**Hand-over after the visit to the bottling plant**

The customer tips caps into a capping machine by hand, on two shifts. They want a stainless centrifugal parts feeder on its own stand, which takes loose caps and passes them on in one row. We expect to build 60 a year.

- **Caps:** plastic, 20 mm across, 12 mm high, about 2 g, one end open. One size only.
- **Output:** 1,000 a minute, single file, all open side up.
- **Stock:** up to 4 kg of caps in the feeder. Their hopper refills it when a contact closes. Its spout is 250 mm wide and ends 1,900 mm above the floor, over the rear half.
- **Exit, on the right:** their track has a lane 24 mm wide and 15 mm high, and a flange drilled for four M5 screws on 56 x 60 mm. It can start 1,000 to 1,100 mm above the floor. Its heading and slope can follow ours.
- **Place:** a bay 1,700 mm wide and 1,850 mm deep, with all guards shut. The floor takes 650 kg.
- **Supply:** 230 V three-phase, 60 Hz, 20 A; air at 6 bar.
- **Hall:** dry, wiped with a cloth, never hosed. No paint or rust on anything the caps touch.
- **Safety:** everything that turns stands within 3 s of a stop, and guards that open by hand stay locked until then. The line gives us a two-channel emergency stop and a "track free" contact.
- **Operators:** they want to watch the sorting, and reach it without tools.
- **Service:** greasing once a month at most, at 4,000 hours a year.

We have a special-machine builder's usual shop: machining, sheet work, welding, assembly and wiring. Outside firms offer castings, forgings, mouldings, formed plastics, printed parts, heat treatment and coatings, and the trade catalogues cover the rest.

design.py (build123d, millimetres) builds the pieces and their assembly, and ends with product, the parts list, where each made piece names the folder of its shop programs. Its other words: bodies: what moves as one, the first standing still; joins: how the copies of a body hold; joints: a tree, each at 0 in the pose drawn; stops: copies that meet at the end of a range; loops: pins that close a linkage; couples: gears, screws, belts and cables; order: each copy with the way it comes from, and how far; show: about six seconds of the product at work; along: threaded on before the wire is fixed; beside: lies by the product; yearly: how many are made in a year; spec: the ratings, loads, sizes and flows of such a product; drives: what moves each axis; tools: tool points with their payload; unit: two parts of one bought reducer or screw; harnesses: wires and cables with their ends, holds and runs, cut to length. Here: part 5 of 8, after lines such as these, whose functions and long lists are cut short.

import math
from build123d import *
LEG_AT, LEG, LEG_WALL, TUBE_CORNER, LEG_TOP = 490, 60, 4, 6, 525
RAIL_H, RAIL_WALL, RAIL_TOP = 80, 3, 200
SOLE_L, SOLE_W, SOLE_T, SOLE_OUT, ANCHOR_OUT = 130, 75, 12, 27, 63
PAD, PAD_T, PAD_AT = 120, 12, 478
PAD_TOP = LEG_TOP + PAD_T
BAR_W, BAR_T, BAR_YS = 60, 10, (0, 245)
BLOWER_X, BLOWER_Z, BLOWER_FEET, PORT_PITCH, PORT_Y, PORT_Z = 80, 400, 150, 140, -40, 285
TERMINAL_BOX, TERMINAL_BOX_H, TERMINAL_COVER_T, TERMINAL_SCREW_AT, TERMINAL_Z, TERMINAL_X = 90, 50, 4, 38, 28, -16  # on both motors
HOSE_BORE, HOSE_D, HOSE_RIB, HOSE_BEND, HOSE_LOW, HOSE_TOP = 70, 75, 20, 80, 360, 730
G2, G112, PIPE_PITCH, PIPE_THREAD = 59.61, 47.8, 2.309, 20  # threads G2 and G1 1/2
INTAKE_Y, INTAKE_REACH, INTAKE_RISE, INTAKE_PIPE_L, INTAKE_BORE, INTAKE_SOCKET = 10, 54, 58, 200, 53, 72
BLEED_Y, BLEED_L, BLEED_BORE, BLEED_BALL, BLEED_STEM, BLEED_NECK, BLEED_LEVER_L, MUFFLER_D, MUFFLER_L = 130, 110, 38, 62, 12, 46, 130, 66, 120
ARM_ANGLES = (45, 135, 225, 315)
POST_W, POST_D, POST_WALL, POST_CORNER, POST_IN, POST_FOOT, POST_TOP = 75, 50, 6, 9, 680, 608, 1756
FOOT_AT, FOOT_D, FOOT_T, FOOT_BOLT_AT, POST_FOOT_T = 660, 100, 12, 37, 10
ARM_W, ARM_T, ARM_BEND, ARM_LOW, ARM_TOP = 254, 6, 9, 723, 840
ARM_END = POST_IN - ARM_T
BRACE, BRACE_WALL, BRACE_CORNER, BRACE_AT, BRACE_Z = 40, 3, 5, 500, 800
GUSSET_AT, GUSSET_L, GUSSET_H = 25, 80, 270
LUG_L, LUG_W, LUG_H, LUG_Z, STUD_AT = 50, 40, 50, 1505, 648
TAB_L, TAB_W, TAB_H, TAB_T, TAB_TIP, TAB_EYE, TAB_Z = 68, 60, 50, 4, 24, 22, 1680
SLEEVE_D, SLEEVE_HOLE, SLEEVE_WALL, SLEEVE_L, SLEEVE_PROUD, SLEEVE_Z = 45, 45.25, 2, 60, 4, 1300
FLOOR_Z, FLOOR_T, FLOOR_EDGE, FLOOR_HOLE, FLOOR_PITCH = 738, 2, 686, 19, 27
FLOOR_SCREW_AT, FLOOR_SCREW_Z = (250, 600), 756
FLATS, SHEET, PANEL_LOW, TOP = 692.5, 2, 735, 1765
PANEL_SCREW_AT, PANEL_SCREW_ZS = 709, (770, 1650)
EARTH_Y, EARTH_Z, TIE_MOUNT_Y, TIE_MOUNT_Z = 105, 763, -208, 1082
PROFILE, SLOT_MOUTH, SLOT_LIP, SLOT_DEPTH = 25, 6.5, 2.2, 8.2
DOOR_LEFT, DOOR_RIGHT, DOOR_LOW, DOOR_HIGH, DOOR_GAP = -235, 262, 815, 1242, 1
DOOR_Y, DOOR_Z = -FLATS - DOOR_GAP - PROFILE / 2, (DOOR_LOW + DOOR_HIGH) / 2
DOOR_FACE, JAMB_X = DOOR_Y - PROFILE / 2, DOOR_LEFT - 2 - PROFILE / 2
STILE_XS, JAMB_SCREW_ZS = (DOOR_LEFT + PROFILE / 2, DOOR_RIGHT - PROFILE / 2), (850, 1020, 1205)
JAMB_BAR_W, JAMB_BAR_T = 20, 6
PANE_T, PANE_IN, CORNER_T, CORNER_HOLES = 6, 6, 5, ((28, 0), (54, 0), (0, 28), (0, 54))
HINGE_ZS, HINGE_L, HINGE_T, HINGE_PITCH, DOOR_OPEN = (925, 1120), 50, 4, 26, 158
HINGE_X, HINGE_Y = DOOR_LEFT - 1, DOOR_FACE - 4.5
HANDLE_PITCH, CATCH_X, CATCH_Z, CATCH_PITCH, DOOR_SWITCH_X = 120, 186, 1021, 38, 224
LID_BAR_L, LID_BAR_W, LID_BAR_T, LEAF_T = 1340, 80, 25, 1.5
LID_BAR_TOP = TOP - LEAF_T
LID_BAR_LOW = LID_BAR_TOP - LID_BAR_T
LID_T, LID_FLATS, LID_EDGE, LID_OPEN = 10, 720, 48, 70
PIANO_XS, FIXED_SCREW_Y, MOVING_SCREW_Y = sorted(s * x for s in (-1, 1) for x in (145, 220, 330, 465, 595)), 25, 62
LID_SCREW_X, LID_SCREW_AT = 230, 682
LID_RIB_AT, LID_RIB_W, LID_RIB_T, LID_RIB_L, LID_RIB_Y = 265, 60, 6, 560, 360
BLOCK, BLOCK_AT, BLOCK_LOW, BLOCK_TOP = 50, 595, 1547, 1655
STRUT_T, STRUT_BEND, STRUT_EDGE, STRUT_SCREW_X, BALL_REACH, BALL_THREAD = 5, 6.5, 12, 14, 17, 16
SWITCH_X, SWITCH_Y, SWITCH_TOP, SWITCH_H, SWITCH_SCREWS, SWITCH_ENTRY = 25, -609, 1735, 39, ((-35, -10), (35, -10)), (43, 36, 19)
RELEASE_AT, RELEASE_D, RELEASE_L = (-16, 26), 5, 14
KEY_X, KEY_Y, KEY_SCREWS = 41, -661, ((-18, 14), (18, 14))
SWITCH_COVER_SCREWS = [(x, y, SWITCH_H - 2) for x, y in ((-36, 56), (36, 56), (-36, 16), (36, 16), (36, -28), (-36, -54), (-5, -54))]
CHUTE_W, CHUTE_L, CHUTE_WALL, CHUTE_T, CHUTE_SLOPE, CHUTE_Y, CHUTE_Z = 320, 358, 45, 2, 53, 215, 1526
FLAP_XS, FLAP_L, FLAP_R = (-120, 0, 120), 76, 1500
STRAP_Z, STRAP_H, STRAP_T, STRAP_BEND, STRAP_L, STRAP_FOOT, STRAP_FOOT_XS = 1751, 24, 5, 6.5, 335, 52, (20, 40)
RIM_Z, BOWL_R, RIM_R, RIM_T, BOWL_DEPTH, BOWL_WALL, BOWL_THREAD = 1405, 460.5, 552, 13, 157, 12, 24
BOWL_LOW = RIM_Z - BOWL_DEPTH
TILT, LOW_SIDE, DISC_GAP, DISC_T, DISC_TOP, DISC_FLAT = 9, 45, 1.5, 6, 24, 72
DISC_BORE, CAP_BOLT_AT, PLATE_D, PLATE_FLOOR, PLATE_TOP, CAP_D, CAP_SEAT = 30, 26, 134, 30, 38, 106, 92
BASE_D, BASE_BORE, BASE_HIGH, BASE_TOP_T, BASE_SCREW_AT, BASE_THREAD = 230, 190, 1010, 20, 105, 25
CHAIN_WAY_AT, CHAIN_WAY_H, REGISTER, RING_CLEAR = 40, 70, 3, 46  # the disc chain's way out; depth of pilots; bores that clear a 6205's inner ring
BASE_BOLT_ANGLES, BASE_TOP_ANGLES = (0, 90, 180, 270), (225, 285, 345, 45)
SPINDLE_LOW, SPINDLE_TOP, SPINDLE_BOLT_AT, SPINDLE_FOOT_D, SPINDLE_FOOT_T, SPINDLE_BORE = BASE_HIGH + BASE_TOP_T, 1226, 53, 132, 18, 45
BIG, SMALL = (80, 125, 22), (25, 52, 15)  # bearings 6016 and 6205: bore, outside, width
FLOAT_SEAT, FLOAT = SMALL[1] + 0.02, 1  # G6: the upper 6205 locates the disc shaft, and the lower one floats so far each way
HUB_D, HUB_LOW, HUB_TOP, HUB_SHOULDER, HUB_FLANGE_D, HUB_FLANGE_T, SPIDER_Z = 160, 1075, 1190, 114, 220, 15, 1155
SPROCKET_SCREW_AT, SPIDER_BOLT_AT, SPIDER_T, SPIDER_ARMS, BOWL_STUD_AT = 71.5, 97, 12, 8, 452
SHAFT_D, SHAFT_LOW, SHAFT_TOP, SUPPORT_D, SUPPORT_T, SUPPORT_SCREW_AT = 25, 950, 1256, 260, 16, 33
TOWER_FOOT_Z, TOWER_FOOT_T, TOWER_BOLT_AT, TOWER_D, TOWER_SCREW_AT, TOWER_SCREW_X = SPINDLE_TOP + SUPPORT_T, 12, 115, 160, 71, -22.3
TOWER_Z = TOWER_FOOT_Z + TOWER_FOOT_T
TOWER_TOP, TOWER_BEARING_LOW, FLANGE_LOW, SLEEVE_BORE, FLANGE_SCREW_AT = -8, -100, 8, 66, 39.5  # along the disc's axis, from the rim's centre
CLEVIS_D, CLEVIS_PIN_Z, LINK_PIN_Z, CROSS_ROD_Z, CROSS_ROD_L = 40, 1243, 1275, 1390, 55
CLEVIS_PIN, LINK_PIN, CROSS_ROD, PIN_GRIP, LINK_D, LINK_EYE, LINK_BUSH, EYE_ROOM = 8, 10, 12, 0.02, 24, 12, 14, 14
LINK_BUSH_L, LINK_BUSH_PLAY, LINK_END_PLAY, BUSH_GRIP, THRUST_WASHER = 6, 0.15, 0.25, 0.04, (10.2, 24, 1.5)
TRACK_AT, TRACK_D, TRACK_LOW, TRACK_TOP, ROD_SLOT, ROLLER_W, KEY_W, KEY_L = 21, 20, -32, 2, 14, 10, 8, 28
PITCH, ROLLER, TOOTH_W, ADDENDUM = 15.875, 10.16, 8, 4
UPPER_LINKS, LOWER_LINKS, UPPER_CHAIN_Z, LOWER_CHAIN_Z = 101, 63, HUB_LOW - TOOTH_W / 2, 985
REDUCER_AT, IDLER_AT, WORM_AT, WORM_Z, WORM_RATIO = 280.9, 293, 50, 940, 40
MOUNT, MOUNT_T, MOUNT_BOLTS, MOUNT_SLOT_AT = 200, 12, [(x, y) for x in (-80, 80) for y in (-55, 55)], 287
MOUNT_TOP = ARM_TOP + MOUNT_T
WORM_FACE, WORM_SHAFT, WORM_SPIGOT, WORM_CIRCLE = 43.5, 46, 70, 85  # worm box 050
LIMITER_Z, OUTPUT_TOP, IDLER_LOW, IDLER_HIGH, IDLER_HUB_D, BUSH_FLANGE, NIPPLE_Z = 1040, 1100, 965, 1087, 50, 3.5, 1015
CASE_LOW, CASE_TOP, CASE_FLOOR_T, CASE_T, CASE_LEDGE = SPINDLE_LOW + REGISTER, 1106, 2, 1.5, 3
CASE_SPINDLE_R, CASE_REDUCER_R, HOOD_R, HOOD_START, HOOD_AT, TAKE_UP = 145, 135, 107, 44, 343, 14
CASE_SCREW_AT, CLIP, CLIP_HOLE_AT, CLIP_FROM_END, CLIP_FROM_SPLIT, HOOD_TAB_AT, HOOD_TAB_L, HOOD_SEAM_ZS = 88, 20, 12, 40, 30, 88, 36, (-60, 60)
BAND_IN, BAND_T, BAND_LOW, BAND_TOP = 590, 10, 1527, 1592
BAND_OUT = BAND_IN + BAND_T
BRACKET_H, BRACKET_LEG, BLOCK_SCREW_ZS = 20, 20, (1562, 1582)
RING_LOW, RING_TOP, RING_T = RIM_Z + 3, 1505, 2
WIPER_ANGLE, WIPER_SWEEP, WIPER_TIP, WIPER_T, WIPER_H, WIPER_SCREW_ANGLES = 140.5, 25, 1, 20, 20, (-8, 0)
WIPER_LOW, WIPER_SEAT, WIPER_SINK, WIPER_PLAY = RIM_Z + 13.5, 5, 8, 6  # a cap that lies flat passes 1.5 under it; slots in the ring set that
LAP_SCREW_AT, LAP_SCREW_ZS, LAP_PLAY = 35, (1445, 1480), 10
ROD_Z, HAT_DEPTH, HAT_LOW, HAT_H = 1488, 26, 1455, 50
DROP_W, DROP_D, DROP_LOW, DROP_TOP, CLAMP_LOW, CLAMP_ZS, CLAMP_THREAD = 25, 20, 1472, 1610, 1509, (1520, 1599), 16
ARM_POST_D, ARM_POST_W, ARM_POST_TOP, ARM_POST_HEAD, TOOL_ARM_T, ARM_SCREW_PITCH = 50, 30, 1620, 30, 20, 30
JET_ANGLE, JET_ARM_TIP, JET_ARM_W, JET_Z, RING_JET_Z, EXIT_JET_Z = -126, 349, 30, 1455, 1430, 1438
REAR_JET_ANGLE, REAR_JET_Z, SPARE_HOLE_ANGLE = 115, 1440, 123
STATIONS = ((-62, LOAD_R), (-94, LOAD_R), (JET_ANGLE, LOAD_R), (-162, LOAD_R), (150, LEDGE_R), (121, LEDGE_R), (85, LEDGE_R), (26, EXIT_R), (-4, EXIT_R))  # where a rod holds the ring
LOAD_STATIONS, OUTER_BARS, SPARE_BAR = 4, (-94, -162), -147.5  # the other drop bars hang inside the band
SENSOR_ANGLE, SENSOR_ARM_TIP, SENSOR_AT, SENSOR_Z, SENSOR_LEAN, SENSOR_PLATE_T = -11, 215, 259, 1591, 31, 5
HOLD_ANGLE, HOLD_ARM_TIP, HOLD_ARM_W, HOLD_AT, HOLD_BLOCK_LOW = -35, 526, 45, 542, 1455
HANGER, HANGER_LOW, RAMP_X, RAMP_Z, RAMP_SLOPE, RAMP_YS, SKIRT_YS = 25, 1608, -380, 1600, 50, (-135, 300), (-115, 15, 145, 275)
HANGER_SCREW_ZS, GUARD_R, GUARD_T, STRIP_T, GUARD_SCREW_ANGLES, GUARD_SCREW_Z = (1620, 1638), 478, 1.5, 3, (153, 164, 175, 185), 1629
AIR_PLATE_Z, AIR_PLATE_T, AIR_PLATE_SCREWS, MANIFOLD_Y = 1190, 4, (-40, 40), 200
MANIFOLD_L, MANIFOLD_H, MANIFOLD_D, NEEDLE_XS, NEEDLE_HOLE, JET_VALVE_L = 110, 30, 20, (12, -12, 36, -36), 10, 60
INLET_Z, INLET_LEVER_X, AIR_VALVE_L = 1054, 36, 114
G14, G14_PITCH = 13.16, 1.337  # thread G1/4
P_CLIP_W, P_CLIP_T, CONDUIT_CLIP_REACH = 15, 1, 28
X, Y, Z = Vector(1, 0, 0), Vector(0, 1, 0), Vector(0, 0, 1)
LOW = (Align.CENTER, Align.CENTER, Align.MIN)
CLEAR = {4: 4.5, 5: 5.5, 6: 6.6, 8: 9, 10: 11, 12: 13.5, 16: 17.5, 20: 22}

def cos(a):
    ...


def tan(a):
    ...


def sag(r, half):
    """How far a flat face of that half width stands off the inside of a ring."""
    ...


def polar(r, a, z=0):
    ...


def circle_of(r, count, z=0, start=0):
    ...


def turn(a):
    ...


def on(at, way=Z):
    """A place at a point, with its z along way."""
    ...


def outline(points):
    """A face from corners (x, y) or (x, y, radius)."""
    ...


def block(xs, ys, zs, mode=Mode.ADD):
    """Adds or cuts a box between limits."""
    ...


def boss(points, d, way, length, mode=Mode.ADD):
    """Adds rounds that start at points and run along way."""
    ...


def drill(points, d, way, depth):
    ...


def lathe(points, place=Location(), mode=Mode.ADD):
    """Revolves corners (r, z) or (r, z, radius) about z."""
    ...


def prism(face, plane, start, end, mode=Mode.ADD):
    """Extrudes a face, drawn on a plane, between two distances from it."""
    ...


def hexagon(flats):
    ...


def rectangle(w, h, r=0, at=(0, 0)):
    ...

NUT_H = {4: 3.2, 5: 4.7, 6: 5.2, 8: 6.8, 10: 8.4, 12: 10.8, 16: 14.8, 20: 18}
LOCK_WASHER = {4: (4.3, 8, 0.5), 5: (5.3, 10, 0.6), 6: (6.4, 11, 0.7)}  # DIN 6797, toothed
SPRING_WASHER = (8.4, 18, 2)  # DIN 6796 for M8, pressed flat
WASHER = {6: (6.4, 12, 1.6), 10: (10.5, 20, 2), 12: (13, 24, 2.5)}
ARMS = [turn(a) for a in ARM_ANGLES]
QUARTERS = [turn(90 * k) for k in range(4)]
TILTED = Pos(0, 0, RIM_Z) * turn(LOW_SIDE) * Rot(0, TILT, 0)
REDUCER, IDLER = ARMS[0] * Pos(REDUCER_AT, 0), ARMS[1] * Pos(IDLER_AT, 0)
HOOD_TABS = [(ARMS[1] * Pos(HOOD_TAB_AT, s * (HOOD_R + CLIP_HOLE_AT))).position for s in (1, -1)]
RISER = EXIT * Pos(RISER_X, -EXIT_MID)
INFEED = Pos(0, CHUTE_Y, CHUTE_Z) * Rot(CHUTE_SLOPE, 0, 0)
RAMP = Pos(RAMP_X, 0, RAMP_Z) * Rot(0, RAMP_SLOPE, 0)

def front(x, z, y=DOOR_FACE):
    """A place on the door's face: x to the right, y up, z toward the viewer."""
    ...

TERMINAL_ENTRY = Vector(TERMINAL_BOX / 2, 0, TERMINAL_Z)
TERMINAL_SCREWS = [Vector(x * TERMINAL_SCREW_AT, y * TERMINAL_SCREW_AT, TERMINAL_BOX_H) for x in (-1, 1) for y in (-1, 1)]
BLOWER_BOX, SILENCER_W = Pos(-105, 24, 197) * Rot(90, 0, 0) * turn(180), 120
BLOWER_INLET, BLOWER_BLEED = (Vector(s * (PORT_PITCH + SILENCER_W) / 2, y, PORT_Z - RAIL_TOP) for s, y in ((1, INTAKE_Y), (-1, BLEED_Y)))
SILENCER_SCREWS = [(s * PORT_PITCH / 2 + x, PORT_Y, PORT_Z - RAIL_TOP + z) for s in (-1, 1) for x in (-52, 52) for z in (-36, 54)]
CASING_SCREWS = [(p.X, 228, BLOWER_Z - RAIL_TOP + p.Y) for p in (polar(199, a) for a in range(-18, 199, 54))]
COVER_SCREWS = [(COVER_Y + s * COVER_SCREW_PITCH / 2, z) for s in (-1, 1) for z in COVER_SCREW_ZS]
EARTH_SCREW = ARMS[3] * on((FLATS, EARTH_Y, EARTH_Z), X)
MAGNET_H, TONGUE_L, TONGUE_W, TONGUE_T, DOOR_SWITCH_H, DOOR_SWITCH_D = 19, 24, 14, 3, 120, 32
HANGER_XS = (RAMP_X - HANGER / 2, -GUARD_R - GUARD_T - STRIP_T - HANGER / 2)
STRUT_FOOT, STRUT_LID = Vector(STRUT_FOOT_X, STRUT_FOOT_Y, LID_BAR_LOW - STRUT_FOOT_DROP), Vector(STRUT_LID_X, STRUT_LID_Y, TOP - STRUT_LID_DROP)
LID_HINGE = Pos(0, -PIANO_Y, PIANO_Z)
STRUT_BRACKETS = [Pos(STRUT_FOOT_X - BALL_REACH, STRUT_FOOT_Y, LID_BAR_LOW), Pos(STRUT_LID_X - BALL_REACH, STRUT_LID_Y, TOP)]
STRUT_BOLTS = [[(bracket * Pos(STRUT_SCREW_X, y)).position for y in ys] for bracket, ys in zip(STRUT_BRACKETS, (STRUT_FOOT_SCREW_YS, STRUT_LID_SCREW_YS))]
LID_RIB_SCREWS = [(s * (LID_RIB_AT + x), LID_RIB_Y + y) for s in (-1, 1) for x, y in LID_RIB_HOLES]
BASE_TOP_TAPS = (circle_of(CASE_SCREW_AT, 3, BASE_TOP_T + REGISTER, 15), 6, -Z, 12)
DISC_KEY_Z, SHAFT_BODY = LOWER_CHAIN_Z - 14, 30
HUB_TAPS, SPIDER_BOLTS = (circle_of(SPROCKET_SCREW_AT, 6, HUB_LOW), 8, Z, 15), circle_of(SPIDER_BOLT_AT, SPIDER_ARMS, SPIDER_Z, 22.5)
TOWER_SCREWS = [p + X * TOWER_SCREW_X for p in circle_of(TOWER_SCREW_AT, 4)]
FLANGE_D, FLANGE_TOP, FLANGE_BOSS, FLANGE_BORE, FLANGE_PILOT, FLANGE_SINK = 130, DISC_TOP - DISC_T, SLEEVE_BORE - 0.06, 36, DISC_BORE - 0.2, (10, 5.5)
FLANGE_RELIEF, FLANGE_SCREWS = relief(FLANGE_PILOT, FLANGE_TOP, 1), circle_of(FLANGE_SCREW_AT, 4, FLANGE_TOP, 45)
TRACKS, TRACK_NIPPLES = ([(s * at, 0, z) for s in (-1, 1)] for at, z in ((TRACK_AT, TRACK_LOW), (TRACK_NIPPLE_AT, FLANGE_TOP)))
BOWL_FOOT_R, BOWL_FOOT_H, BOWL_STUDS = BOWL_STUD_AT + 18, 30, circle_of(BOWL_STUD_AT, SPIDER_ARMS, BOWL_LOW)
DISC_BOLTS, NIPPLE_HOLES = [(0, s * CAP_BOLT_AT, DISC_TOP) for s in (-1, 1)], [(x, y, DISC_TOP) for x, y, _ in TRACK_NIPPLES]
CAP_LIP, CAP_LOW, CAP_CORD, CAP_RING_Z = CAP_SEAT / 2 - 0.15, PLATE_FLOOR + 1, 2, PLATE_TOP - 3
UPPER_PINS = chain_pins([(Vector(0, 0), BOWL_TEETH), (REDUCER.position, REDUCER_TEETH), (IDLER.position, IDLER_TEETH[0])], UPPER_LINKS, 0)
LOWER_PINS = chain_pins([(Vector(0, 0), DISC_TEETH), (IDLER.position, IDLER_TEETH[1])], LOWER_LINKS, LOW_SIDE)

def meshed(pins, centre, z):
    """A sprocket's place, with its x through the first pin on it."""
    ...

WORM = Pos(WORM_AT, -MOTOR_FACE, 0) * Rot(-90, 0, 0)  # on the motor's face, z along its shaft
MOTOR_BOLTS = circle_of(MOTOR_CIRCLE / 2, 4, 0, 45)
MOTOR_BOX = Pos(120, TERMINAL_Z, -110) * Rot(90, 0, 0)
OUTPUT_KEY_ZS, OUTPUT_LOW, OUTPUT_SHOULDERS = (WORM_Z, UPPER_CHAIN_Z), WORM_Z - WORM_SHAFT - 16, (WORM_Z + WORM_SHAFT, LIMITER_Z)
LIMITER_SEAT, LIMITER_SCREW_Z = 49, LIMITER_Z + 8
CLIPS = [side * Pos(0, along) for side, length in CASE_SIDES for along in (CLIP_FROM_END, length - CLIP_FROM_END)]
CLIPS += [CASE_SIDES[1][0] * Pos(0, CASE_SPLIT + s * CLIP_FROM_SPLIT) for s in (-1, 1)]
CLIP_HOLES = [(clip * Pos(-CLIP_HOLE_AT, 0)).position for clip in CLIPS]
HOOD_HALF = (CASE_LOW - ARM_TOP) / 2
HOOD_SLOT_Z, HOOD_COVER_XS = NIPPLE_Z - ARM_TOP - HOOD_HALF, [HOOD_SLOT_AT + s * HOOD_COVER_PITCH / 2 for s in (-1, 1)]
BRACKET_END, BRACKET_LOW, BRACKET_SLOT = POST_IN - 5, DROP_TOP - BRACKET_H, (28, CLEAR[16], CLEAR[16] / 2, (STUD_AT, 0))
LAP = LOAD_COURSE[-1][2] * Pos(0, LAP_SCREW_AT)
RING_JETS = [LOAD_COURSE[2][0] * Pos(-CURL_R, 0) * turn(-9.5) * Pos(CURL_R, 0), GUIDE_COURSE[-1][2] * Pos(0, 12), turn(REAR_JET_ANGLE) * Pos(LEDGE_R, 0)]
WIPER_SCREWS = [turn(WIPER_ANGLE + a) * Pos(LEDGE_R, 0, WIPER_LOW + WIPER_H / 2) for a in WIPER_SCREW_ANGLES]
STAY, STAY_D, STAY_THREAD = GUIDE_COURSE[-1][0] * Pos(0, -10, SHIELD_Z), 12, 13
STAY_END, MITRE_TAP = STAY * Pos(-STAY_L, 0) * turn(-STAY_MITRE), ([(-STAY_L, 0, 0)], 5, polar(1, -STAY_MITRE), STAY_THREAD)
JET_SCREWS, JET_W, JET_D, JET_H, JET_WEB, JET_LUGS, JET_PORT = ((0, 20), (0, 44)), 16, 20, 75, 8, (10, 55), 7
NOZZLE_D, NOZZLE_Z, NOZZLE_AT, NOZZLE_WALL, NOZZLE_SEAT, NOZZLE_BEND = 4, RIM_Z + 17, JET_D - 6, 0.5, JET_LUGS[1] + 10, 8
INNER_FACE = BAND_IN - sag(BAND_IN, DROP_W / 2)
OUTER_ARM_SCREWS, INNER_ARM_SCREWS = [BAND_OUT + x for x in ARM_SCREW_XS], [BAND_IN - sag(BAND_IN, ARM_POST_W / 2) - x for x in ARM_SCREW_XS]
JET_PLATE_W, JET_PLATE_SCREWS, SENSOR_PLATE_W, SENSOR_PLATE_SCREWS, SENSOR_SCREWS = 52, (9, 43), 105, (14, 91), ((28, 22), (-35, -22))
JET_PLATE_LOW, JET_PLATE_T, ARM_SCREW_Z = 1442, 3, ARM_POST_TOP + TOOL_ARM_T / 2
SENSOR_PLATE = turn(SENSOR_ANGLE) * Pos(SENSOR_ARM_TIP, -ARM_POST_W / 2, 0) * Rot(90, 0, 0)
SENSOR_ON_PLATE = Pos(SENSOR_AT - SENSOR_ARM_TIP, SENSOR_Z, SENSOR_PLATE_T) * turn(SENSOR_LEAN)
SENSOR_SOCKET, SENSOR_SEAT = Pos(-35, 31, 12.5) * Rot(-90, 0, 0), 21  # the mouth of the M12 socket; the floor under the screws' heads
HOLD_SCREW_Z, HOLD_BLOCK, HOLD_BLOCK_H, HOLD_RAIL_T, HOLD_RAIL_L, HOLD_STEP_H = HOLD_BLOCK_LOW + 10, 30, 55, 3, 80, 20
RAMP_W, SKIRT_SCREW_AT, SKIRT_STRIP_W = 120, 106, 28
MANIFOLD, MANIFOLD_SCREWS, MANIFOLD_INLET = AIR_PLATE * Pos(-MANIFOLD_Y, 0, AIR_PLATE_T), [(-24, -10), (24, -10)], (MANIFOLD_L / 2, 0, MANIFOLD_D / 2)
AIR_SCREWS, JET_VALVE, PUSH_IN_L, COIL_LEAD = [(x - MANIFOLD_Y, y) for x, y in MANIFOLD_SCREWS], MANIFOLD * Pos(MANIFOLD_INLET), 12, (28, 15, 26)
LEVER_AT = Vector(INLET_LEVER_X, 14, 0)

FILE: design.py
def make_valve_manifold():
    """A needle valve and a push-in outlet for each jet. The needles, which their seals keep from turning, end just behind the rear panel."""
    reach = AIR_PLATE_T + FLATS - SHEET - POST_IN - 2
    with BuildPart() as unit:
        prism(rectangle(MANIFOLD_L, MANIFOLD_H), Plane.XY, 0, MANIFOLD_D)
        boss([(x, MANIFOLD_H / 2, MANIFOLD_D / 2) for x in NEEDLE_XS], 11, Y, PUSH_IN_L)
        boss([(x, 0, 0) for x in NEEDLE_XS], 8, -Z, reach)
        with Locations(*[(x, 0, -reach) for x in NEEDLE_XS]):
            Box(8, 1.2, 2, align=LOW, mode=Mode.SUBTRACT)
        drill([MANIFOLD_INLET], G14, -X, 12.5)
        drill([MANIFOLD_INLET], 8, -X, MANIFOLD_L - 12)
        drill([(x, 0, MANIFOLD_D / 2) for x in NEEDLE_XS], 4, Y, MANIFOLD_H / 2 + PUSH_IN_L)
        drill([(*p, 0) for p in MANIFOLD_SCREWS], CLEAR[4], Z, MANIFOLD_D)
    return unit.part


def make_jet_valve():
    """Solenoid valve for all the jets: its outlet screws into the manifold, and the feed tube comes in along -x."""
    x, y, z = COIL_LEAD
    with BuildPart() as valve:
        boss([(0, 0, 0)], G14, -X, 10)
        prism(hexagon(17), Plane.YZ, 0, 8)
        block((8, JET_VALVE_L - PUSH_IN_L), (-12, 12), (-9, 11))
        boss([(JET_VALVE_L, 0, 0)], 14, -X, PUSH_IN_L)
        prism(rectangle(22, 2 * y, 3, (x, 0)), Plane.XY, 11, z + 15)
        drill([(-10, 0, 0)], 5, X, JET_VALVE_L + 10)
    return valve.part

def make_air_valve():
    """Ball valve G1/4, along x from the regulator's inlet."""
    with BuildPart() as valve:
        boss([(0, 0, 0)], G14, -X, 10)
        prism(hexagon(20), Plane.YZ, 0, 8)
        boss([(8, 0, 0)], 14, X, AIR_VALVE_L - 8)
        boss([(AIR_VALVE_L, 0, 0)], 21, -X, 48)
        prism(hexagon(22), Plane.YZ, LEVER_AT.X - 24, LEVER_AT.X + 24)
        boss([(LEVER_AT.X - 16, 0, 0)], 26, X, 32)
        boss([(LEVER_AT.X, 0, 0)], 14, Y, LEVER_AT.Y)
        boss([LEVER_AT], 7, Y, 4)
        boss([LEVER_AT + Y * 4], 11, Y, 3)
        block((LEVER_AT.X - 14, LEVER_AT.X - 9), (8, 18), (6, 12))
        block((LEVER_AT.X + 9, LEVER_AT.X + 14), (8, 18), (-14, -9))
        drill([(-10, 0, 0)], 8, X, AIR_VALVE_L + 10)
        drill([(AIR_VALVE_L, 0, 0)], G14, -X, 12.5)
    return valve.part


def make_air_valve_lever():
    with BuildPart() as lever:
        prism(outline([(-9, -9, 9), (9, -9, 9), (9, 70, 6), (-9, 70, 6)]), Plane.XZ, -3.95, -0.05)
        drill([(0, 0, 0)], 7.1, Y, 4)
    return lever.part


def make_air_coupler():
    with BuildPart() as coupler:
        lathe([(4, -10), (G14 / 2, -10), (G14 / 2, 0), (10, 0), (10, 14), (12.5, 14), (12.5, 42, 3), (6, 42), (6, 20), (4, 20)])
    return coupler.part


def make_lock_nut(d, flats):
    with BuildPart() as nut:
        prism(hexagon(flats), Plane.XY, 0, 5)
        drill([(0, 0, 0)], d, Z, 5)
    return nut.part


# Where each copy stands


def heads(points, way=Z, frame=Location()):
    """The places of screws or nuts: on points of a frame, with their heads toward way."""
    return [frame * on(p, way) for p in points]


HERE, OVER = Location(), Rot(180, 0, 0)
SIDES, CORNERS = (-1, 1), [(x, y) for x in (-1, 1) for y in (-1, 1)]
FLOOR_ARMS, BLOWER = [ARMS[0], ARMS[1], ARMS[3]], Pos(BLOWER_X, 0, RAIL_TOP)
CONDUIT_CLIP = BLOWER * Pos(CASING_SCREWS[0]) * Rot(90, 0, 0) * turn(-8)
HOSE_ENDS = [on((BLOWER_X - PORT_PITCH / 2, PORT_Y - 14, PORT_Z), -Y), Pos(RISER.position + Z * (HOSE_TOP - 24))]
INTAKE, BLEED = BLOWER * Pos(BLOWER_INLET), BLOWER * Pos(BLOWER_BLEED) * turn(180) * Pos(BLEED_L / 2, 0)
INTAKE_PIPE = INTAKE * Pos(INTAKE_REACH, 0, INTAKE_RISE - PIPE_THREAD)
BLOWER_OUTLET = (BLOWER * Pos(-PORT_PITCH / 2, PORT_Y, PORT_Z - RAIL_TOP)).position

AT = {
    "Stand leg": [Pos(x * LEG_AT, y * LEG_AT, SOLE_T) for x, y in CORNERS],
    "Stand rail": [quarter * Pos(LEG / 2 - LEG_AT, -LEG_AT, RAIL_TOP - RAIL_H / 2) * Plane.YZ.location for quarter in QUARTERS],
    "Sole plate": [Pos(x * LEG_AT, y * LEG_AT) * turn(90 - 90 * x) for x, y in CORNERS],
    "Stand pad": [quarter * Pos(PAD_AT, PAD_AT, LEG_TOP) for quarter in QUARTERS],
    "Blower bar": [Pos(0, y, RAIL_TOP) for y in BAR_YS],
    "Blower": [BLOWER],
    "Blower bolt": heads([(BLOWER_X + s * BLOWER_FEET, y, RAIL_TOP + 6) for s in SIDES for y in BAR_YS]),
    "Blower screw": heads(SILENCER_SCREWS + CASING_SCREWS[1:], -Y, BLOWER) + [CONDUIT_CLIP * Pos(0, 0, 2 * P_CLIP_T)],
    "Conduit clip": [CONDUIT_CLIP],
    "Intake elbow": [INTAKE],
    "Intake pipe": [INTAKE_PIPE],
    "Intake filter": [INTAKE_PIPE * Pos(0, 0, INTAKE_PIPE_L - PIPE_THREAD)],
    "Bleed valve": [BLEED],
    "Bleed lever": [BLEED],
    "Bleed muffler": heads([(BLEED_L / 2, 0, 0)], X, BLEED),
    "Hose": [HERE],
    "Hose clamp": HOSE_ENDS,
    "Long arm": ARMS[:1],
    "Short arm": ARMS[1::2],
    "Arm end": [arm * Pos(ARM_END, 0) for arm in ARMS],
    "Brace": [quarter * Pos(0, BRACE_AT, BRACE_Z) for quarter in QUARTERS],
    "Box post": [ARMS[0] * Pos(POST_IN + POST_D / 2, 0, POST_FOOT)],
    "Post": [arm * Pos(POST_IN + POST_D / 2, 0, POST_FOOT) for arm in ARMS[1:]],
    "Post cap": [arm * Pos(POST_IN + POST_D / 2, 0, POST_TOP) for arm in ARMS],
    "Post foot": [arm * Pos(0, 0, POST_FOOT) for arm in ARMS],
    "Gusset": [arm * Pos(POST_IN, s * GUSSET_AT, ARM_TOP) for arm in ARMS for s in SIDES],
    "Post lug": [arm * Pos(0, 0, LUG_Z) for arm in ARMS],
    "Lifting tab": [arm * Pos(0, 0, TAB_Z) for arm in ARMS],
    "Cable sleeve": heads([(POST_IN - SLEEVE_PROUD, 0, SLEEVE_Z)], X, ARMS[0]),
    "Levelling foot": [arm * Pos(FOOT_AT, 0, PAD_TOP) for arm in ARMS],
    "Foot nut": [arm * Pos(FOOT_AT, 0, POST_FOOT - POST_FOOT_T) * OVER for arm in ARMS],
    "Foot weld nut": [arm * Pos(FOOT_AT, 0, POST_FOOT) * turn(90) for arm in ARMS],
    "Foot bolt": [arm * Pos(FOOT_AT, s * FOOT_BOLT_AT, PAD_TOP + FOOT_T) for arm in ARMS for s in SIDES],
    "Floor guard": [arm * Pos(0, 0, FLOOR_Z) for arm in FLOOR_ARMS],
    "Front floor guard": [ARMS[2] * Pos(0, 0, FLOOR_Z)],
    "Floor screw": [arm * on((at, s * (ARM_W / 2 + FLOOR_T), FLOOR_SCREW_Z), Y * s) for arm in ARMS for s in SIDES for at in FLOOR_SCREW_AT],
}

SWITCH = Pos(SWITCH_X, SWITCH_Y, SWITCH_TOP - SWITCH_H)
AT |= {
    "Exit panel": [HERE],
    "Door panel": [turn(-90)],
    "Rear panel": [turn(90)],
    "Plain panel": [turn(180)],
    "Panel screw": [arm * on((PANEL_SCREW_AT, s * (POST_W / 2 + SHEET), z), Y * s) for arm in ARMS for s in SIDES for z in PANEL_SCREW_ZS],
    "Exit cover": [Pos(FLATS, 0)],
    "Exit cover screw": heads([(FLATS + SHEET, y, z) for y, z in COVER_SCREWS], X),
    "Exit cover nut": heads([(FLATS - SHEET, y, z) for y, z in COVER_SCREWS], -X),
    "Rear panel nut": heads([(s * LID_SCREW_X, LID_SCREW_AT, TOP - SHEET) for s in SIDES], -Z),
    "Earth screw": [EARTH_SCREW],
    "Earth toothed washer": [EARTH_SCREW * Pos(0, 0, -SHEET) * OVER],
    "Earth spacer": [EARTH_SCREW * Pos(0, 0, -SHEET - LOCK_WASHER[6][2]) * OVER],
    "Tie mount": [Pos(FLATS, TIE_MOUNT_Y, TIE_MOUNT_Z) * Plane.YZ.location,
                  *[ARMS[0] * Pos(POST_IN + POST_D / 2, POST_W / 2, z) * Rot(-90, 0, 0) * turn(90) for z in (690, 640)],
                  *[ARMS[0] * Pos(at, -GUSSET_AT - ARM_T / 2, 1000) * Rot(90, 0, 0) for at in (620, 655)],
                  ARMS[0] * Pos(STUD_AT, -LUG_W / 2, LUG_Z + LUG_H / 2) * Rot(90, 0, 0), Pos(BLOCK_AT + BLOCK / 2, 0, BLOCK_TOP - 20) * Rot(0, 90, 0),
                  turn(SPARE_BAR) * Pos(INNER_FACE - DROP_D, 0, 1565) * Rot(0, -90, 0), Pos(DOOR_SWITCH_X, SHEET - FLATS, 860) * Rot(-90, 0, 0),
                  Pos(-190, BAR_YS[1], RAIL_TOP), ARMS[0] * Pos(POST_IN, 5, 1378) * turn(180) * Plane.YZ.location],
    "Switch shelf": [SWITCH],
    "Lid switch": [SWITCH],
    "Switch cover": [SWITCH],
    "Switch bezel": [SWITCH],
    "Lid release": [SWITCH * Pos(*RELEASE_AT, SWITCH_H)],
    "Switch cover screw": heads(SWITCH_COVER_SCREWS, Z, SWITCH),
    "Lid switch screw": heads([(*p, 22) for p in SWITCH_SCREWS], Z, SWITCH),
    "Lid switch nut": heads([(*p, -3) for p in SWITCH_SCREWS], -Z, SWITCH),
    "Switch gland": heads([SWITCH_ENTRY], X, SWITCH),
}

DOOR_RAIL_ZS = (DOOR_LOW + PROFILE / 2, DOOR_HIGH - PROFILE / 2)
DOOR_CORNERS = [front(STILE_XS[i], DOOR_RAIL_ZS[j]) * quarter for (i, j), quarter in zip(((0, 0), (1, 0), (1, 1), (0, 1)), QUARTERS)]
HINGE_SLOTS = {x: [front(x, z + s * HINGE_PITCH / 2) * turn(90) for z in HINGE_ZS for s in SIDES] for x in (STILE_XS[0], JAMB_X)}
HANDLE_SLOTS = [front(STILE_XS[1], DOOR_Z + s * HANDLE_PITCH / 2) * turn(90) for s in SIDES]
CORNER_SLOTS = [corner * Pos(x, y) * turn(90 if y else 0) for corner in DOOR_CORNERS for x, y in CORNER_HOLES]
JAMB_SLOTS = [front(JAMB_X, z, DOOR_Y + PROFILE / 2) * OVER * turn(90) for z in JAMB_SCREW_ZS]
AT |= {
    "Door stile": [Pos(x, DOOR_Y, DOOR_LOW) for x in (*STILE_XS, JAMB_X)],
    "Door rail": [Pos(DOOR_LEFT + PROFILE, DOOR_Y, z) * Plane.YZ.location for z in DOOR_RAIL_ZS],
    "Door pane": [front(0, 0, DOOR_Y)],
    "Corner plate": DOOR_CORNERS,
    "Corner screw": [slot * Pos(0, 0, CORNER_T) for slot in CORNER_SLOTS],
    "Door slot nut": CORNER_SLOTS + HINGE_SLOTS[STILE_XS[0]] + HANDLE_SLOTS,
    "Jamb slot nut": HINGE_SLOTS[JAMB_X] + JAMB_SLOTS,
    "Jamb shim": [front(JAMB_X, 0, -FLATS)],
    "Jamb bar": [front(JAMB_X, 0, SHEET + JAMB_BAR_T - FLATS)],
    "Jamb screw": [slot * Pos(0, 0, DOOR_GAP + SHEET + JAMB_BAR_T) for slot in JAMB_SLOTS],
    "Hinge jamb leaf": [front(HINGE_X, z) for z in HINGE_ZS],
    "Hinge door leaf": [front(HINGE_X, z) for z in HINGE_ZS],
    "Jamb leaf screw": [slot * Pos(0, 0, HINGE_T) for slot in HINGE_SLOTS[JAMB_X]],
    "Door leaf screw": [slot * Pos(0, 0, HINGE_T) for slot in HINGE_SLOTS[STILE_XS[0]]],
    "Door handle": [front(STILE_XS[1], DOOR_Z)],
    "Handle screw": [slot * Pos(0, 0, 5) for slot in HANDLE_SLOTS],
    "Door magnet": [front(CATCH_X, CATCH_Z, DOOR_Y + PANE_T / 2)],
    "Door key": [front(CATCH_X, CATCH_Z, DOOR_Y + PANE_T / 2 + MAGNET_H)],
    "Magnet screw": [front(CATCH_X, CATCH_Z + s * CATCH_PITCH / 2, DOOR_Y - PANE_T / 2) for s in SIDES],
    "Door switch": [front(DOOR_SWITCH_X, CATCH_Z, SHEET - FLATS)],
    "Door release": [front(DOOR_SWITCH_X, CATCH_Z, SHEET - FLATS)],
    "Door switch screw": [front(DOOR_SWITCH_X, CATCH_Z + s * CATCH_PITCH / 2, -FLATS) for s in SIDES],
}

BLOCKS, PIANOS, LID_TOP = QUARTERS[::2], [LID_HINGE, turn(180) * LID_HINGE], TOP + LID_T
STRUT_WAY = (STRUT_LID - STRUT_FOOT).normalized()
STRUT = Location(Plane(STRUT_FOOT, X - STRUT_WAY * STRUT_WAY.X, STRUT_WAY))
BALLS = [p - X * BALL_REACH for p in (STRUT_FOOT, STRUT_LID)]
KEY_BOLTS = [(KEY_X + x, KEY_Y + y) for x, y in KEY_SCREWS]
AT |= {
    "Bar block": BLOCKS,
    "Block set screw": [side * on((BLOCK_AT + BLOCK / 2, 0, z), X) for side in BLOCKS for z in BLOCK_SCREW_ZS],
    "Bar rod": [side * Pos(BLOCK_AT, 0, LID_BAR_TOP + 12.5) for side in BLOCKS],
    "Bar nut": [side * Pos(BLOCK_AT, 0, z) for z in (BLOCK_TOP, LID_BAR_LOW - NUT_H[12]) for side in BLOCKS],
    "Bar dome nut": [side * Pos(BLOCK_AT, 0, LID_BAR_TOP) for side in BLOCKS],
    "Lid bar": [HERE],
    "Piano bar leaf": PIANOS,
    "Piano lid leaf": PIANOS,
    "Piano screw": heads([(x, s * FIXED_SCREW_Y, TOP) for s in SIDES for x in PIANO_XS]),
    "Front lid": [Pos(0, 0, TOP)],
    "Front lid screw": heads([(x, -MOVING_SCREW_Y, LID_TOP) for x in PIANO_XS]),
    "Front lid nut": heads([(x, -MOVING_SCREW_Y, LID_BAR_TOP) for x in PIANO_XS], -Z),
    "Rear lid": [Pos(0, 0, TOP)],
    "Rear lid screw": heads([(x, MOVING_SCREW_Y, LID_TOP) for x in PIANO_XS] + [(s * LID_SCREW_X, LID_SCREW_AT, LID_TOP) for s in SIDES]),
    "Rear lid nut": heads([(x, MOVING_SCREW_Y, LID_BAR_TOP) for x in PIANO_XS], -Z),
    "Lid rib": [Pos(s * LID_RIB_AT, LID_RIB_Y, TOP - LID_RIB_T / 2) * Rot(0, 90 - 90 * s, 0) for s in SIDES],
    "Rib screw": heads([(*p, LID_TOP) for p in LID_RIB_SCREWS]),
    "Rib nut": heads([(*p, TOP - LID_RIB_T) for p in LID_RIB_SCREWS], -Z),
    "Strut foot bracket": STRUT_BRACKETS[:1],
    "Strut bracket": STRUT_BRACKETS[1:],
    "Strut bar screw": heads([p - Z * STRUT_T for p in STRUT_BOLTS[0]], -Z),
    "Strut lid screw": heads([p + Z * LID_T for p in STRUT_BOLTS[1]]),
    "Strut lid nut": heads([p - Z * STRUT_T for p in STRUT_BOLTS[1]], -Z),
    "Ball stud": heads(BALLS, X),
    "Ball stud nut": heads([p - X * STRUT_T for p in BALLS], -X),
    "Gas spring tube": [STRUT],
    "Gas spring rod": [STRUT],
    "Lid key": [Pos(KEY_X, KEY_Y, TOP)],
    "Key screw": heads([(*p, LID_TOP) for p in KEY_BOLTS]),
    "Key nut": heads([(*p, TOP - 3) for p in KEY_BOLTS], -Z),
    "Infeed chute": [INFEED],
    "Chute flap": [INFEED],
    "Flap screw": heads([(x, 12, CHUTE_T) for x in FLAP_XS], Z, INFEED),
    "Flap nut": heads([(x, 12, -GUARD_T) for x in FLAP_XS], -Z, INFEED),
    "Chute strap": [Pos(s * CHUTE_W / 2, LID_BAR_W / 2, STRAP_Z) * Rot(0, 90 - 90 * s, 0) for s in SIDES],
    "Strap screw": heads([(s * (CHUTE_W / 2 + x), LID_BAR_W / 2 + STRAP_T, STRAP_Z) for s in SIDES for x in STRAP_FOOT_XS], Y),
}

SHAFT = turn(LOW_SIDE)
SHAFT_BEARINGS = [Pos(0, 0, z) for z in (SPINDLE_LOW + FLOAT, SPINDLE_TOP - SMALL[2])]
RIM_BEARINGS = [Pos(0, 0, z) for z in (HUB_LOW, HUB_TOP - BIG[2])]
TOWER_BEARINGS = [TILTED * Pos(0, 0, z) for z in (TOWER_BEARING_LOW, TOWER_TOP - BIG[2])]
AT |= {
    "Lower base": [ARMS[1]],
    "Base bolt": heads([polar(BASE_SCREW_AT, a, ARM_TOP - ARM_T) for a in BASE_BOLT_ANGLES], -Z),
    "Base top": [Pos(0, 0, BASE_HIGH)],
    "Base top screw": heads([polar(BASE_SCREW_AT, a, SPINDLE_LOW + REGISTER) for a in BASE_TOP_ANGLES]),
    "Spindle housing": [HERE],
    "Spindle screw": heads(circle_of(SPINDLE_BOLT_AT, 4, BASE_HIGH - REGISTER), -Z),
    "Disc shaft": [SHAFT],
    "Shaft bearing inner": SHAFT_BEARINGS,
    "Shaft bearing outer": SHAFT_BEARINGS,
    "Key": [SHAFT * Pos(0, 0, DISC_KEY_Z), *[REDUCER * Pos(0, 0, z) for z in OUTPUT_KEY_ZS]],
    "Disc sprocket": [SHAFT * Pos(0, 0, LOWER_CHAIN_Z)],
    "Hub set screw": [SHAFT * on((SHAFT_D / 2 + 15, 0, LOWER_CHAIN_Z - 18), X), REDUCER * on((0, -SHAFT_D / 2 - 12, LIMITER_SCREW_Z), -Y)],
    "Rim housing": [HERE],
    "Rim bearing inner": RIM_BEARINGS,
    "Rim bearing outer": RIM_BEARINGS,
    "Inner spacer": [HERE],
    "Bearing spacer": [HERE],
    "Bowl sprocket": [Pos(0, 0, UPPER_CHAIN_Z)],
    "Sprocket screw": heads(circle_of(SPROCKET_SCREW_AT, 6, HUB_LOW - TOOTH_W), -Z),
    "Spider plate": [Pos(0, 0, SPIDER_Z)],
    "Spider arm": [turn(360 * k / SPIDER_ARMS) * Pos(0, 0, SPIDER_Z) for k in range(SPIDER_ARMS)],
    "Spider bolt": heads([p + Z * SPIDER_T for p in SPIDER_BOLTS]),
    "Bowl": [HERE],
    "Bowl stud": heads(circle_of(BOWL_STUD_AT, SPIDER_ARMS, BOWL_LOW + 20)),
    "Bowl lock nut": heads(BOWL_STUDS, -Z),
    "Bowl jack nut": heads(circle_of(BOWL_STUD_AT, SPIDER_ARMS, SPIDER_Z)),
    "Bowl clamp nut": heads(circle_of(BOWL_STUD_AT, SPIDER_ARMS, SPIDER_Z - 4), -Z),
    "Support plate": [Pos(0, 0, SPINDLE_TOP)],
    "Support screw": heads(circle_of(SUPPORT_SCREW_AT, 6, TOWER_FOOT_Z)),
    "Clevis": [SHAFT],
    "Clevis pin": heads([(-CLEVIS_D / 2, 0, CLEVIS_PIN_Z)], X, SHAFT),
    "Link pin": heads([(-CLEVIS_D / 2, 0, LINK_PIN_Z)], X, SHAFT),
    "Link": [SHAFT * Pos(0, 0, LINK_PIN_Z)],
    "Link bush": heads([(-LINK_BUSH_L / 2, 0, LINK_PIN_Z)], X, SHAFT),
    "Thrust washer": [SHAFT * on((s * LINK_EYE / 2, 0, LINK_PIN_Z), X * s) for s in SIDES],
    "Cross rod": heads([(-CROSS_ROD_L / 2, 0, CROSS_ROD_Z)], X, SHAFT),
    "Drive roller": heads([(s * TRACK_AT / cos(TILT) + (CROSS_ROD_Z - RIM_Z) * tan(TILT), 0, CROSS_ROD_Z) for s in SIDES], X, SHAFT),
    "Tower foot": [SHAFT * Pos(0, 0, TOWER_FOOT_Z)],
    "Tower screw": heads([p + Z * TOWER_FOOT_Z for p in TOWER_SCREWS], -Z, SHAFT),
    "Tower washer": heads(circle_of(TOWER_BOLT_AT, 4, TOWER_Z, 45), Z, SHAFT),
    "Tower bolt": heads(circle_of(TOWER_BOLT_AT, 4, TOWER_Z + WASHER[12][2], 45), Z, SHAFT),
    "Tower": [TILTED],
    "Tower bearing inner": TOWER_BEARINGS,
    "Tower bearing outer": TOWER_BEARINGS,
    "Drive sleeve": [TILTED],
    "Circlip": TOWER_BEARINGS[:1],
    "Drive flange": [TILTED],
    "Flange screw": heads([p - Z * FLANGE_SINK[1] for p in FLANGE_SCREWS], Z, TILTED),
    "Track nipple": heads(TRACK_NIPPLES, Z, TILTED),
    "Disc": [TILTED],
    "Disc plate": [TILTED],
    "Disc spring washer": heads([(x, y, PLATE_FLOOR) for x, y, _ in DISC_BOLTS], Z, TILTED),
    "Disc bolt": heads([(x, y, PLATE_FLOOR + SPRING_WASHER[2]) for x, y, _ in DISC_BOLTS], Z, TILTED),
    "Disc cap": [TILTED],
    "Cap ring": [TILTED * Pos(0, 0, CAP_RING_Z)],
}

GEARBOX = REDUCER * Pos(0, 0, WORM_Z)
TERMINAL_BOXES = [BLOWER * BLOWER_BOX, GEARBOX * WORM * MOTOR_BOX]
AT |= {
    "Mounting plate": [drive * Pos(0, 0, ARM_TOP) for drive in (REDUCER, IDLER)],
    "Mounting bolt": [drive * Pos(*p, MOUNT_TOP) for drive in (REDUCER, IDLER) for p in MOUNT_BOLTS],
    "Nut plate": [drive * Pos(0, y, ARM_TOP - ARM_T) for drive in (REDUCER, IDLER) for x, y in MOUNT_BOLTS if x > 0],
    "Reducer spacer": [REDUCER * Pos(0, 0, MOUNT_TOP)],
    "Reducer screw": heads(circle_of(WORM_CIRCLE / 2, 4, ARM_TOP, 45), -Z, REDUCER),
    "Reducer case": [GEARBOX],
    "Reducer wheel": [GEARBOX],
    "Reducer worm": [GEARBOX * WORM],
    "Motor case": [GEARBOX * WORM],
    "Motor shaft": [GEARBOX * WORM],
    "Motor bolt": heads([p + Z * 12 for p in MOTOR_BOLTS], Z, GEARBOX * WORM),
    "Blower terminal cover": TERMINAL_BOXES[:1],
    "Motor terminal cover": TERMINAL_BOXES[1:],
    "Terminal cover screw": [box * Pos(p + Z * TERMINAL_COVER_T) for box in TERMINAL_BOXES for p in TERMINAL_SCREWS],
    "Terminal box gland": [box * on(TERMINAL_ENTRY, X) for box in TERMINAL_BOXES],
    "Output shaft": [REDUCER],
    "Clamp collar": [GEARBOX * Pos(0, 0, -WORM_SHAFT) * OVER, IDLER * Pos(0, 0, IDLER_HIGH + 0.2)],
    "Torque limiter": [REDUCER],
    "Reducer sprocket": [meshed(UPPER_PINS[1], REDUCER.position, UPPER_CHAIN_Z)],
    "Idler post": [IDLER],
    "Idler screw": heads([(0, 0, ARM_TOP)], -Z, IDLER),
    "Idler hub": [IDLER],
    "Idler bush": [IDLER * Pos(0, 0, IDLER_LOW), IDLER * Pos(0, 0, IDLER_HIGH) * OVER],
    "Grease nipple": heads([(IDLER_HUB_D / 2, 0, NIPPLE_Z)], X, IDLER),
    "Upper idler sprocket": [meshed(UPPER_PINS[2], IDLER.position, UPPER_CHAIN_Z)],
    "Lower idler sprocket": [meshed(LOWER_PINS[1], IDLER.position, LOWER_CHAIN_Z)],
    "Upper chain": [Pos(0, 0, UPPER_CHAIN_Z)],
    "Lower chain": [Pos(0, 0, LOWER_CHAIN_Z)],
}

HOOD = ARMS[1] * Pos(0, 0, ARM_TOP + HOOD_HALF)
HOOD_SIDES = [HOOD, HOOD * OVER]
AT |= {
    "Case floor": [Pos(0, 0, CASE_LOW)],
    "Case wall": [HERE],
    "Case clip": CLIPS,
    "Case nut": heads([p - Z * SHEET for p in CLIP_HOLES], -Z) + heads([p + Z * (CASE_LOW + CASE_FLOOR_T) for p in HOOD_TABS]),
    "Case screw": heads([(p.X, p.Y, CASE_LOW + CASE_FLOOR_T) for p in BASE_TOP_TAPS[0]]),
    "Reducer cover": [Pos(0, 0, CASE_TOP)],
    "Idler cover": [Pos(0, 0, CASE_TOP)],
    "Case cover screw": heads([p + Z * CASE_T for p in CLIP_HOLES]),
    "Chain hood": HOOD_SIDES,
    "Hood screw": heads([p + Z * (ARM_TOP + CASE_T) for p in HOOD_TABS]) + heads([p + Z * (CASE_LOW - CASE_T) for p in HOOD_TABS], -Z)
                  + heads([(HOOD_AT + HOOD_R + CLIP_HOLE_AT, CASE_T, z) for z in HOOD_SEAM_ZS], Y, HOOD),
    "Hood nut": heads([(HOOD_AT + HOOD_R + CLIP_HOLE_AT, -CASE_T, z) for z in HOOD_SEAM_ZS], -Y, HOOD),
    "Hood cover": [side * Pos(0, HOOD_R + CASE_T) * Rot(-90, 0, 0) for side in HOOD_SIDES],
    "Hood cover nut": [p for side in HOOD_SIDES for p in heads([(x, HOOD_R, 0) for x in HOOD_COVER_XS], -Y, side)],
    "Hood cover screw": [p for side in HOOD_SIDES for p in heads([(x, HOOD_R + 2 * CASE_T, 0) for x in HOOD_COVER_XS], Y, side)],
}


def outside_band(a):
    return turn(a) * Pos(BAND_OUT, 0)


def inside_band(a, width):
    return turn(a) * Pos(BAND_IN - sag(BAND_IN, width / 2), 0) * turn(180)


OUTSIDE = (*OUTER_BARS, JET_ANGLE, HOLD_ANGLE)
INNER_BARS = [*(a for a, _ in STATIONS if a not in OUTSIDE), SPARE_BAR]
STATION_BARS = [(BAND_OUT + DROP_D, BAND_OUT) if a in OUTSIDE else (INNER_FACE, INNER_FACE - DROP_D) for a, _ in STATIONS]
ROD_SEATS = [turn(a) * on((far, 0, ROD_Z), X) for (a, _), (far, _) in zip(STATIONS, STATION_BARS)]
STRAPS = [inside_band(a, DROP_W - 4 * SHEET) for a in (*ARM_ANGLES, *OUTSIDE)] + [outside_band(a) for a in (SENSOR_ANGLE, *INNER_BARS)]
CLAMPS = [strap * on((SHEET, 0, z), X) for strap in STRAPS for z in CLAMP_ZS]  # the last, on the spare bar, has a stud
JET_PLATE = turn(JET_ANGLE) * Pos(JET_ARM_TIP + JET_PLATE_W / 2, JET_ARM_W / 2) * turn(90)

JETS = [JET_PLATE * Pos(JET_PLATE_T, 0, JET_Z), RING_JETS[0] * Pos(RING_T, 0, RING_JET_Z), RING_JETS[1] * Pos(0, 0, EXIT_JET_Z) * turn(180),
        RING_JETS[2] * Pos(RING_T, 0, REAR_JET_Z)]
ELBOWS = [jet * Pos(NOZZLE_AT, 0, JET_H) * turn(a) for jet, a in zip(JETS, (-90, -70, 210, -55))]
HOLD = turn(HOLD_ANGLE) * Pos(HOLD_AT, 0)
SENSOR = SENSOR_PLATE * SENSOR_ON_PLATE
ARM_SEATS = heads([polar(x, a, ARM_POST_TOP + TOOL_ARM_T)
                   for a, xs in ((JET_ANGLE, OUTER_ARM_SCREWS), (HOLD_ANGLE, OUTER_ARM_SCREWS), (SENSOR_ANGLE, INNER_ARM_SCREWS)) for x in xs])
AT |= {
    "Band": [HERE],
    "Band bracket": ARMS,
    "Band stud": [arm * Pos(STUD_AT, 0, DROP_TOP + 20) for arm in ARMS],
    "Band nut": [arm * Pos(STUD_AT, 0, z) for z in (LUG_Z + LUG_H, BRACKET_LOW - NUT_H[16], DROP_TOP) for arm in ARMS],
    "Load ring": [HERE],
    "Ring stay": [STAY],
    "Stay screw": heads([(RING_T, 0, 0)], X, STAY) + heads([(-RING_T, 0, 0)], -X, STAY_END),
    "Guide ring": [HERE],
    "Lap screw": heads([(0, 0, z) for z in LAP_SCREW_ZS], -X, LAP),
    "Lap nut": heads([(2 * RING_T, 0, z) for z in LAP_SCREW_ZS], X, LAP),
    "Wiper": [turn(WIPER_ANGLE) * Pos(0, 0, WIPER_LOW)],
    "Wiper screw": [screw * on((-WIPER_SEAT, 0, 0), -X) for screw in WIPER_SCREWS],
    "Wiper nut": [screw * on((RING_T, 0, 0), X) for screw in WIPER_SCREWS],
    "Hat bracket": [turn(a) * Pos(r + RING_T, 0, HAT_LOW) for a, r in STATIONS],
    "Ring rod": [turn(a) * on((r + 135, 0, ROD_Z), X) for a, r in STATIONS],
    "Hat nut": [turn(a) * on((r + RING_T + HAT_DEPTH + x, 0, ROD_Z), way) for x, way in ((-SHEET, -X), (0, X)) for a, r in STATIONS],
    "Inner bar nut": [turn(a) * on((near, 0, ROD_Z), -X) for (a, _), (_, near) in zip(STATIONS, STATION_BARS)],
    "Rod washer": ROD_SEATS,
    "Outer bar nut": [seat * Pos(0, 0, WASHER[10][2]) for seat in ROD_SEATS],
    "Drop bar": [outside_band(a) for a in OUTER_BARS] + [inside_band(a, DROP_W) for a in INNER_BARS],
    "Arm post": [outside_band(JET_ANGLE), outside_band(HOLD_ANGLE), inside_band(SENSOR_ANGLE, ARM_POST_W)],
    "Clamp strap": STRAPS,
    "Clamp screw": CLAMPS[:-1],
    "Clamp stud": [CLAMPS[-1] * Pos(0, 0, 35)],
    "Clamp nut": CLAMPS[-1:],
    "Jet arm": [turn(JET_ANGLE) * Pos(0, 0, ARM_POST_TOP)],
    "Hold-down arm": [turn(HOLD_ANGLE) * Pos(0, 0, ARM_POST_TOP)],
    "Sensor arm": [turn(SENSOR_ANGLE) * Pos(0, 0, ARM_POST_TOP)],
    "Arm washer": ARM_SEATS,
    "Arm screw": [seat * Pos(0, 0, WASHER[6][2]) for seat in ARM_SEATS],
    "Jet plate": [JET_PLATE],
    "Plate screw": [*heads([(JET_PLATE_T, y - JET_PLATE_W / 2, ARM_SCREW_Z) for y in JET_PLATE_SCREWS], X, JET_PLATE),
                    *heads([(x, ARM_SCREW_Z, SENSOR_PLATE_T) for x in SENSOR_PLATE_SCREWS], Z, SENSOR_PLATE)],
    "Jet block": JETS,
    "Jet screw": [jet * on((-t, y, z), -X) for jet, t in zip(JETS, (JET_PLATE_T, RING_T, RING_T, RING_T)) for y, z in JET_SCREWS],
    "Arm nozzle": [JETS[0] * Pos(NOZZLE_AT, 0) * turn(90)],
    "Ring nozzle": [JETS[1] * Pos(NOZZLE_AT, 0)],
    "Exit nozzle": [JETS[2] * Pos(NOZZLE_AT, 0) * turn(-90)],
    "Rear nozzle": [JETS[3] * Pos(NOZZLE_AT, 0)],
    "Jet elbow": ELBOWS,
    "Sensor plate": [SENSOR_PLATE],
    "Level sensor": [SENSOR],
    "Sensor screw": heads([(*p, SENSOR_SEAT) for p in SENSOR_SCREWS], Z, SENSOR),
    "Hold-down block": [HOLD * turn(180)],
    "Hold-down rail": [HOLD],
    "Hold-down screw": heads([(-HOLD_BLOCK / 2, 0, HOLD_SCREW_Z)], -X, HOLD),
    "Hold-down rail nut": heads([(HOLD_RAIL_T / 2, 0, HOLD_SCREW_Z)], X, HOLD),
    "Hold-down rod": [HOLD * Pos(0, 0, ARM_POST_TOP + 50)],
    "Hold-down nut": [HOLD * Pos(0, 0, z) for z in (HOLD_BLOCK_LOW + HOLD_BLOCK_H, ARM_POST_TOP - NUT_H[12], ARM_POST_TOP + TOOL_ARM_T)],
    "Hanger": [Pos(x, 0) for x in HANGER_XS],
    "Hanger bolt": heads([(x, 0, LID_BAR_TOP) for x in HANGER_XS]),
    "Hanger screw": heads([(x, 0, z) for x in (RAMP_X + CHUTE_T, -GUARD_R) for z in HANGER_SCREW_ZS], X),
    "Return ramp": [RAMP],
    "Ramp skirt": [RAMP * Pos(0, 0, CHUTE_T + GUARD_T)],
    "Skirt strip": [RAMP * Pos(0, 0, CHUTE_T + GUARD_T)],
    "Skirt screw": heads([(SKIRT_SCREW_AT, y, 2 * CHUTE_T + GUARD_T) for y in SKIRT_YS], Z, RAMP),
    "Skirt nut": heads([(SKIRT_SCREW_AT, y, 0) for y in SKIRT_YS], -Z, RAMP),
    "Guard strip": [HERE],
    "Splash guard": [HERE],
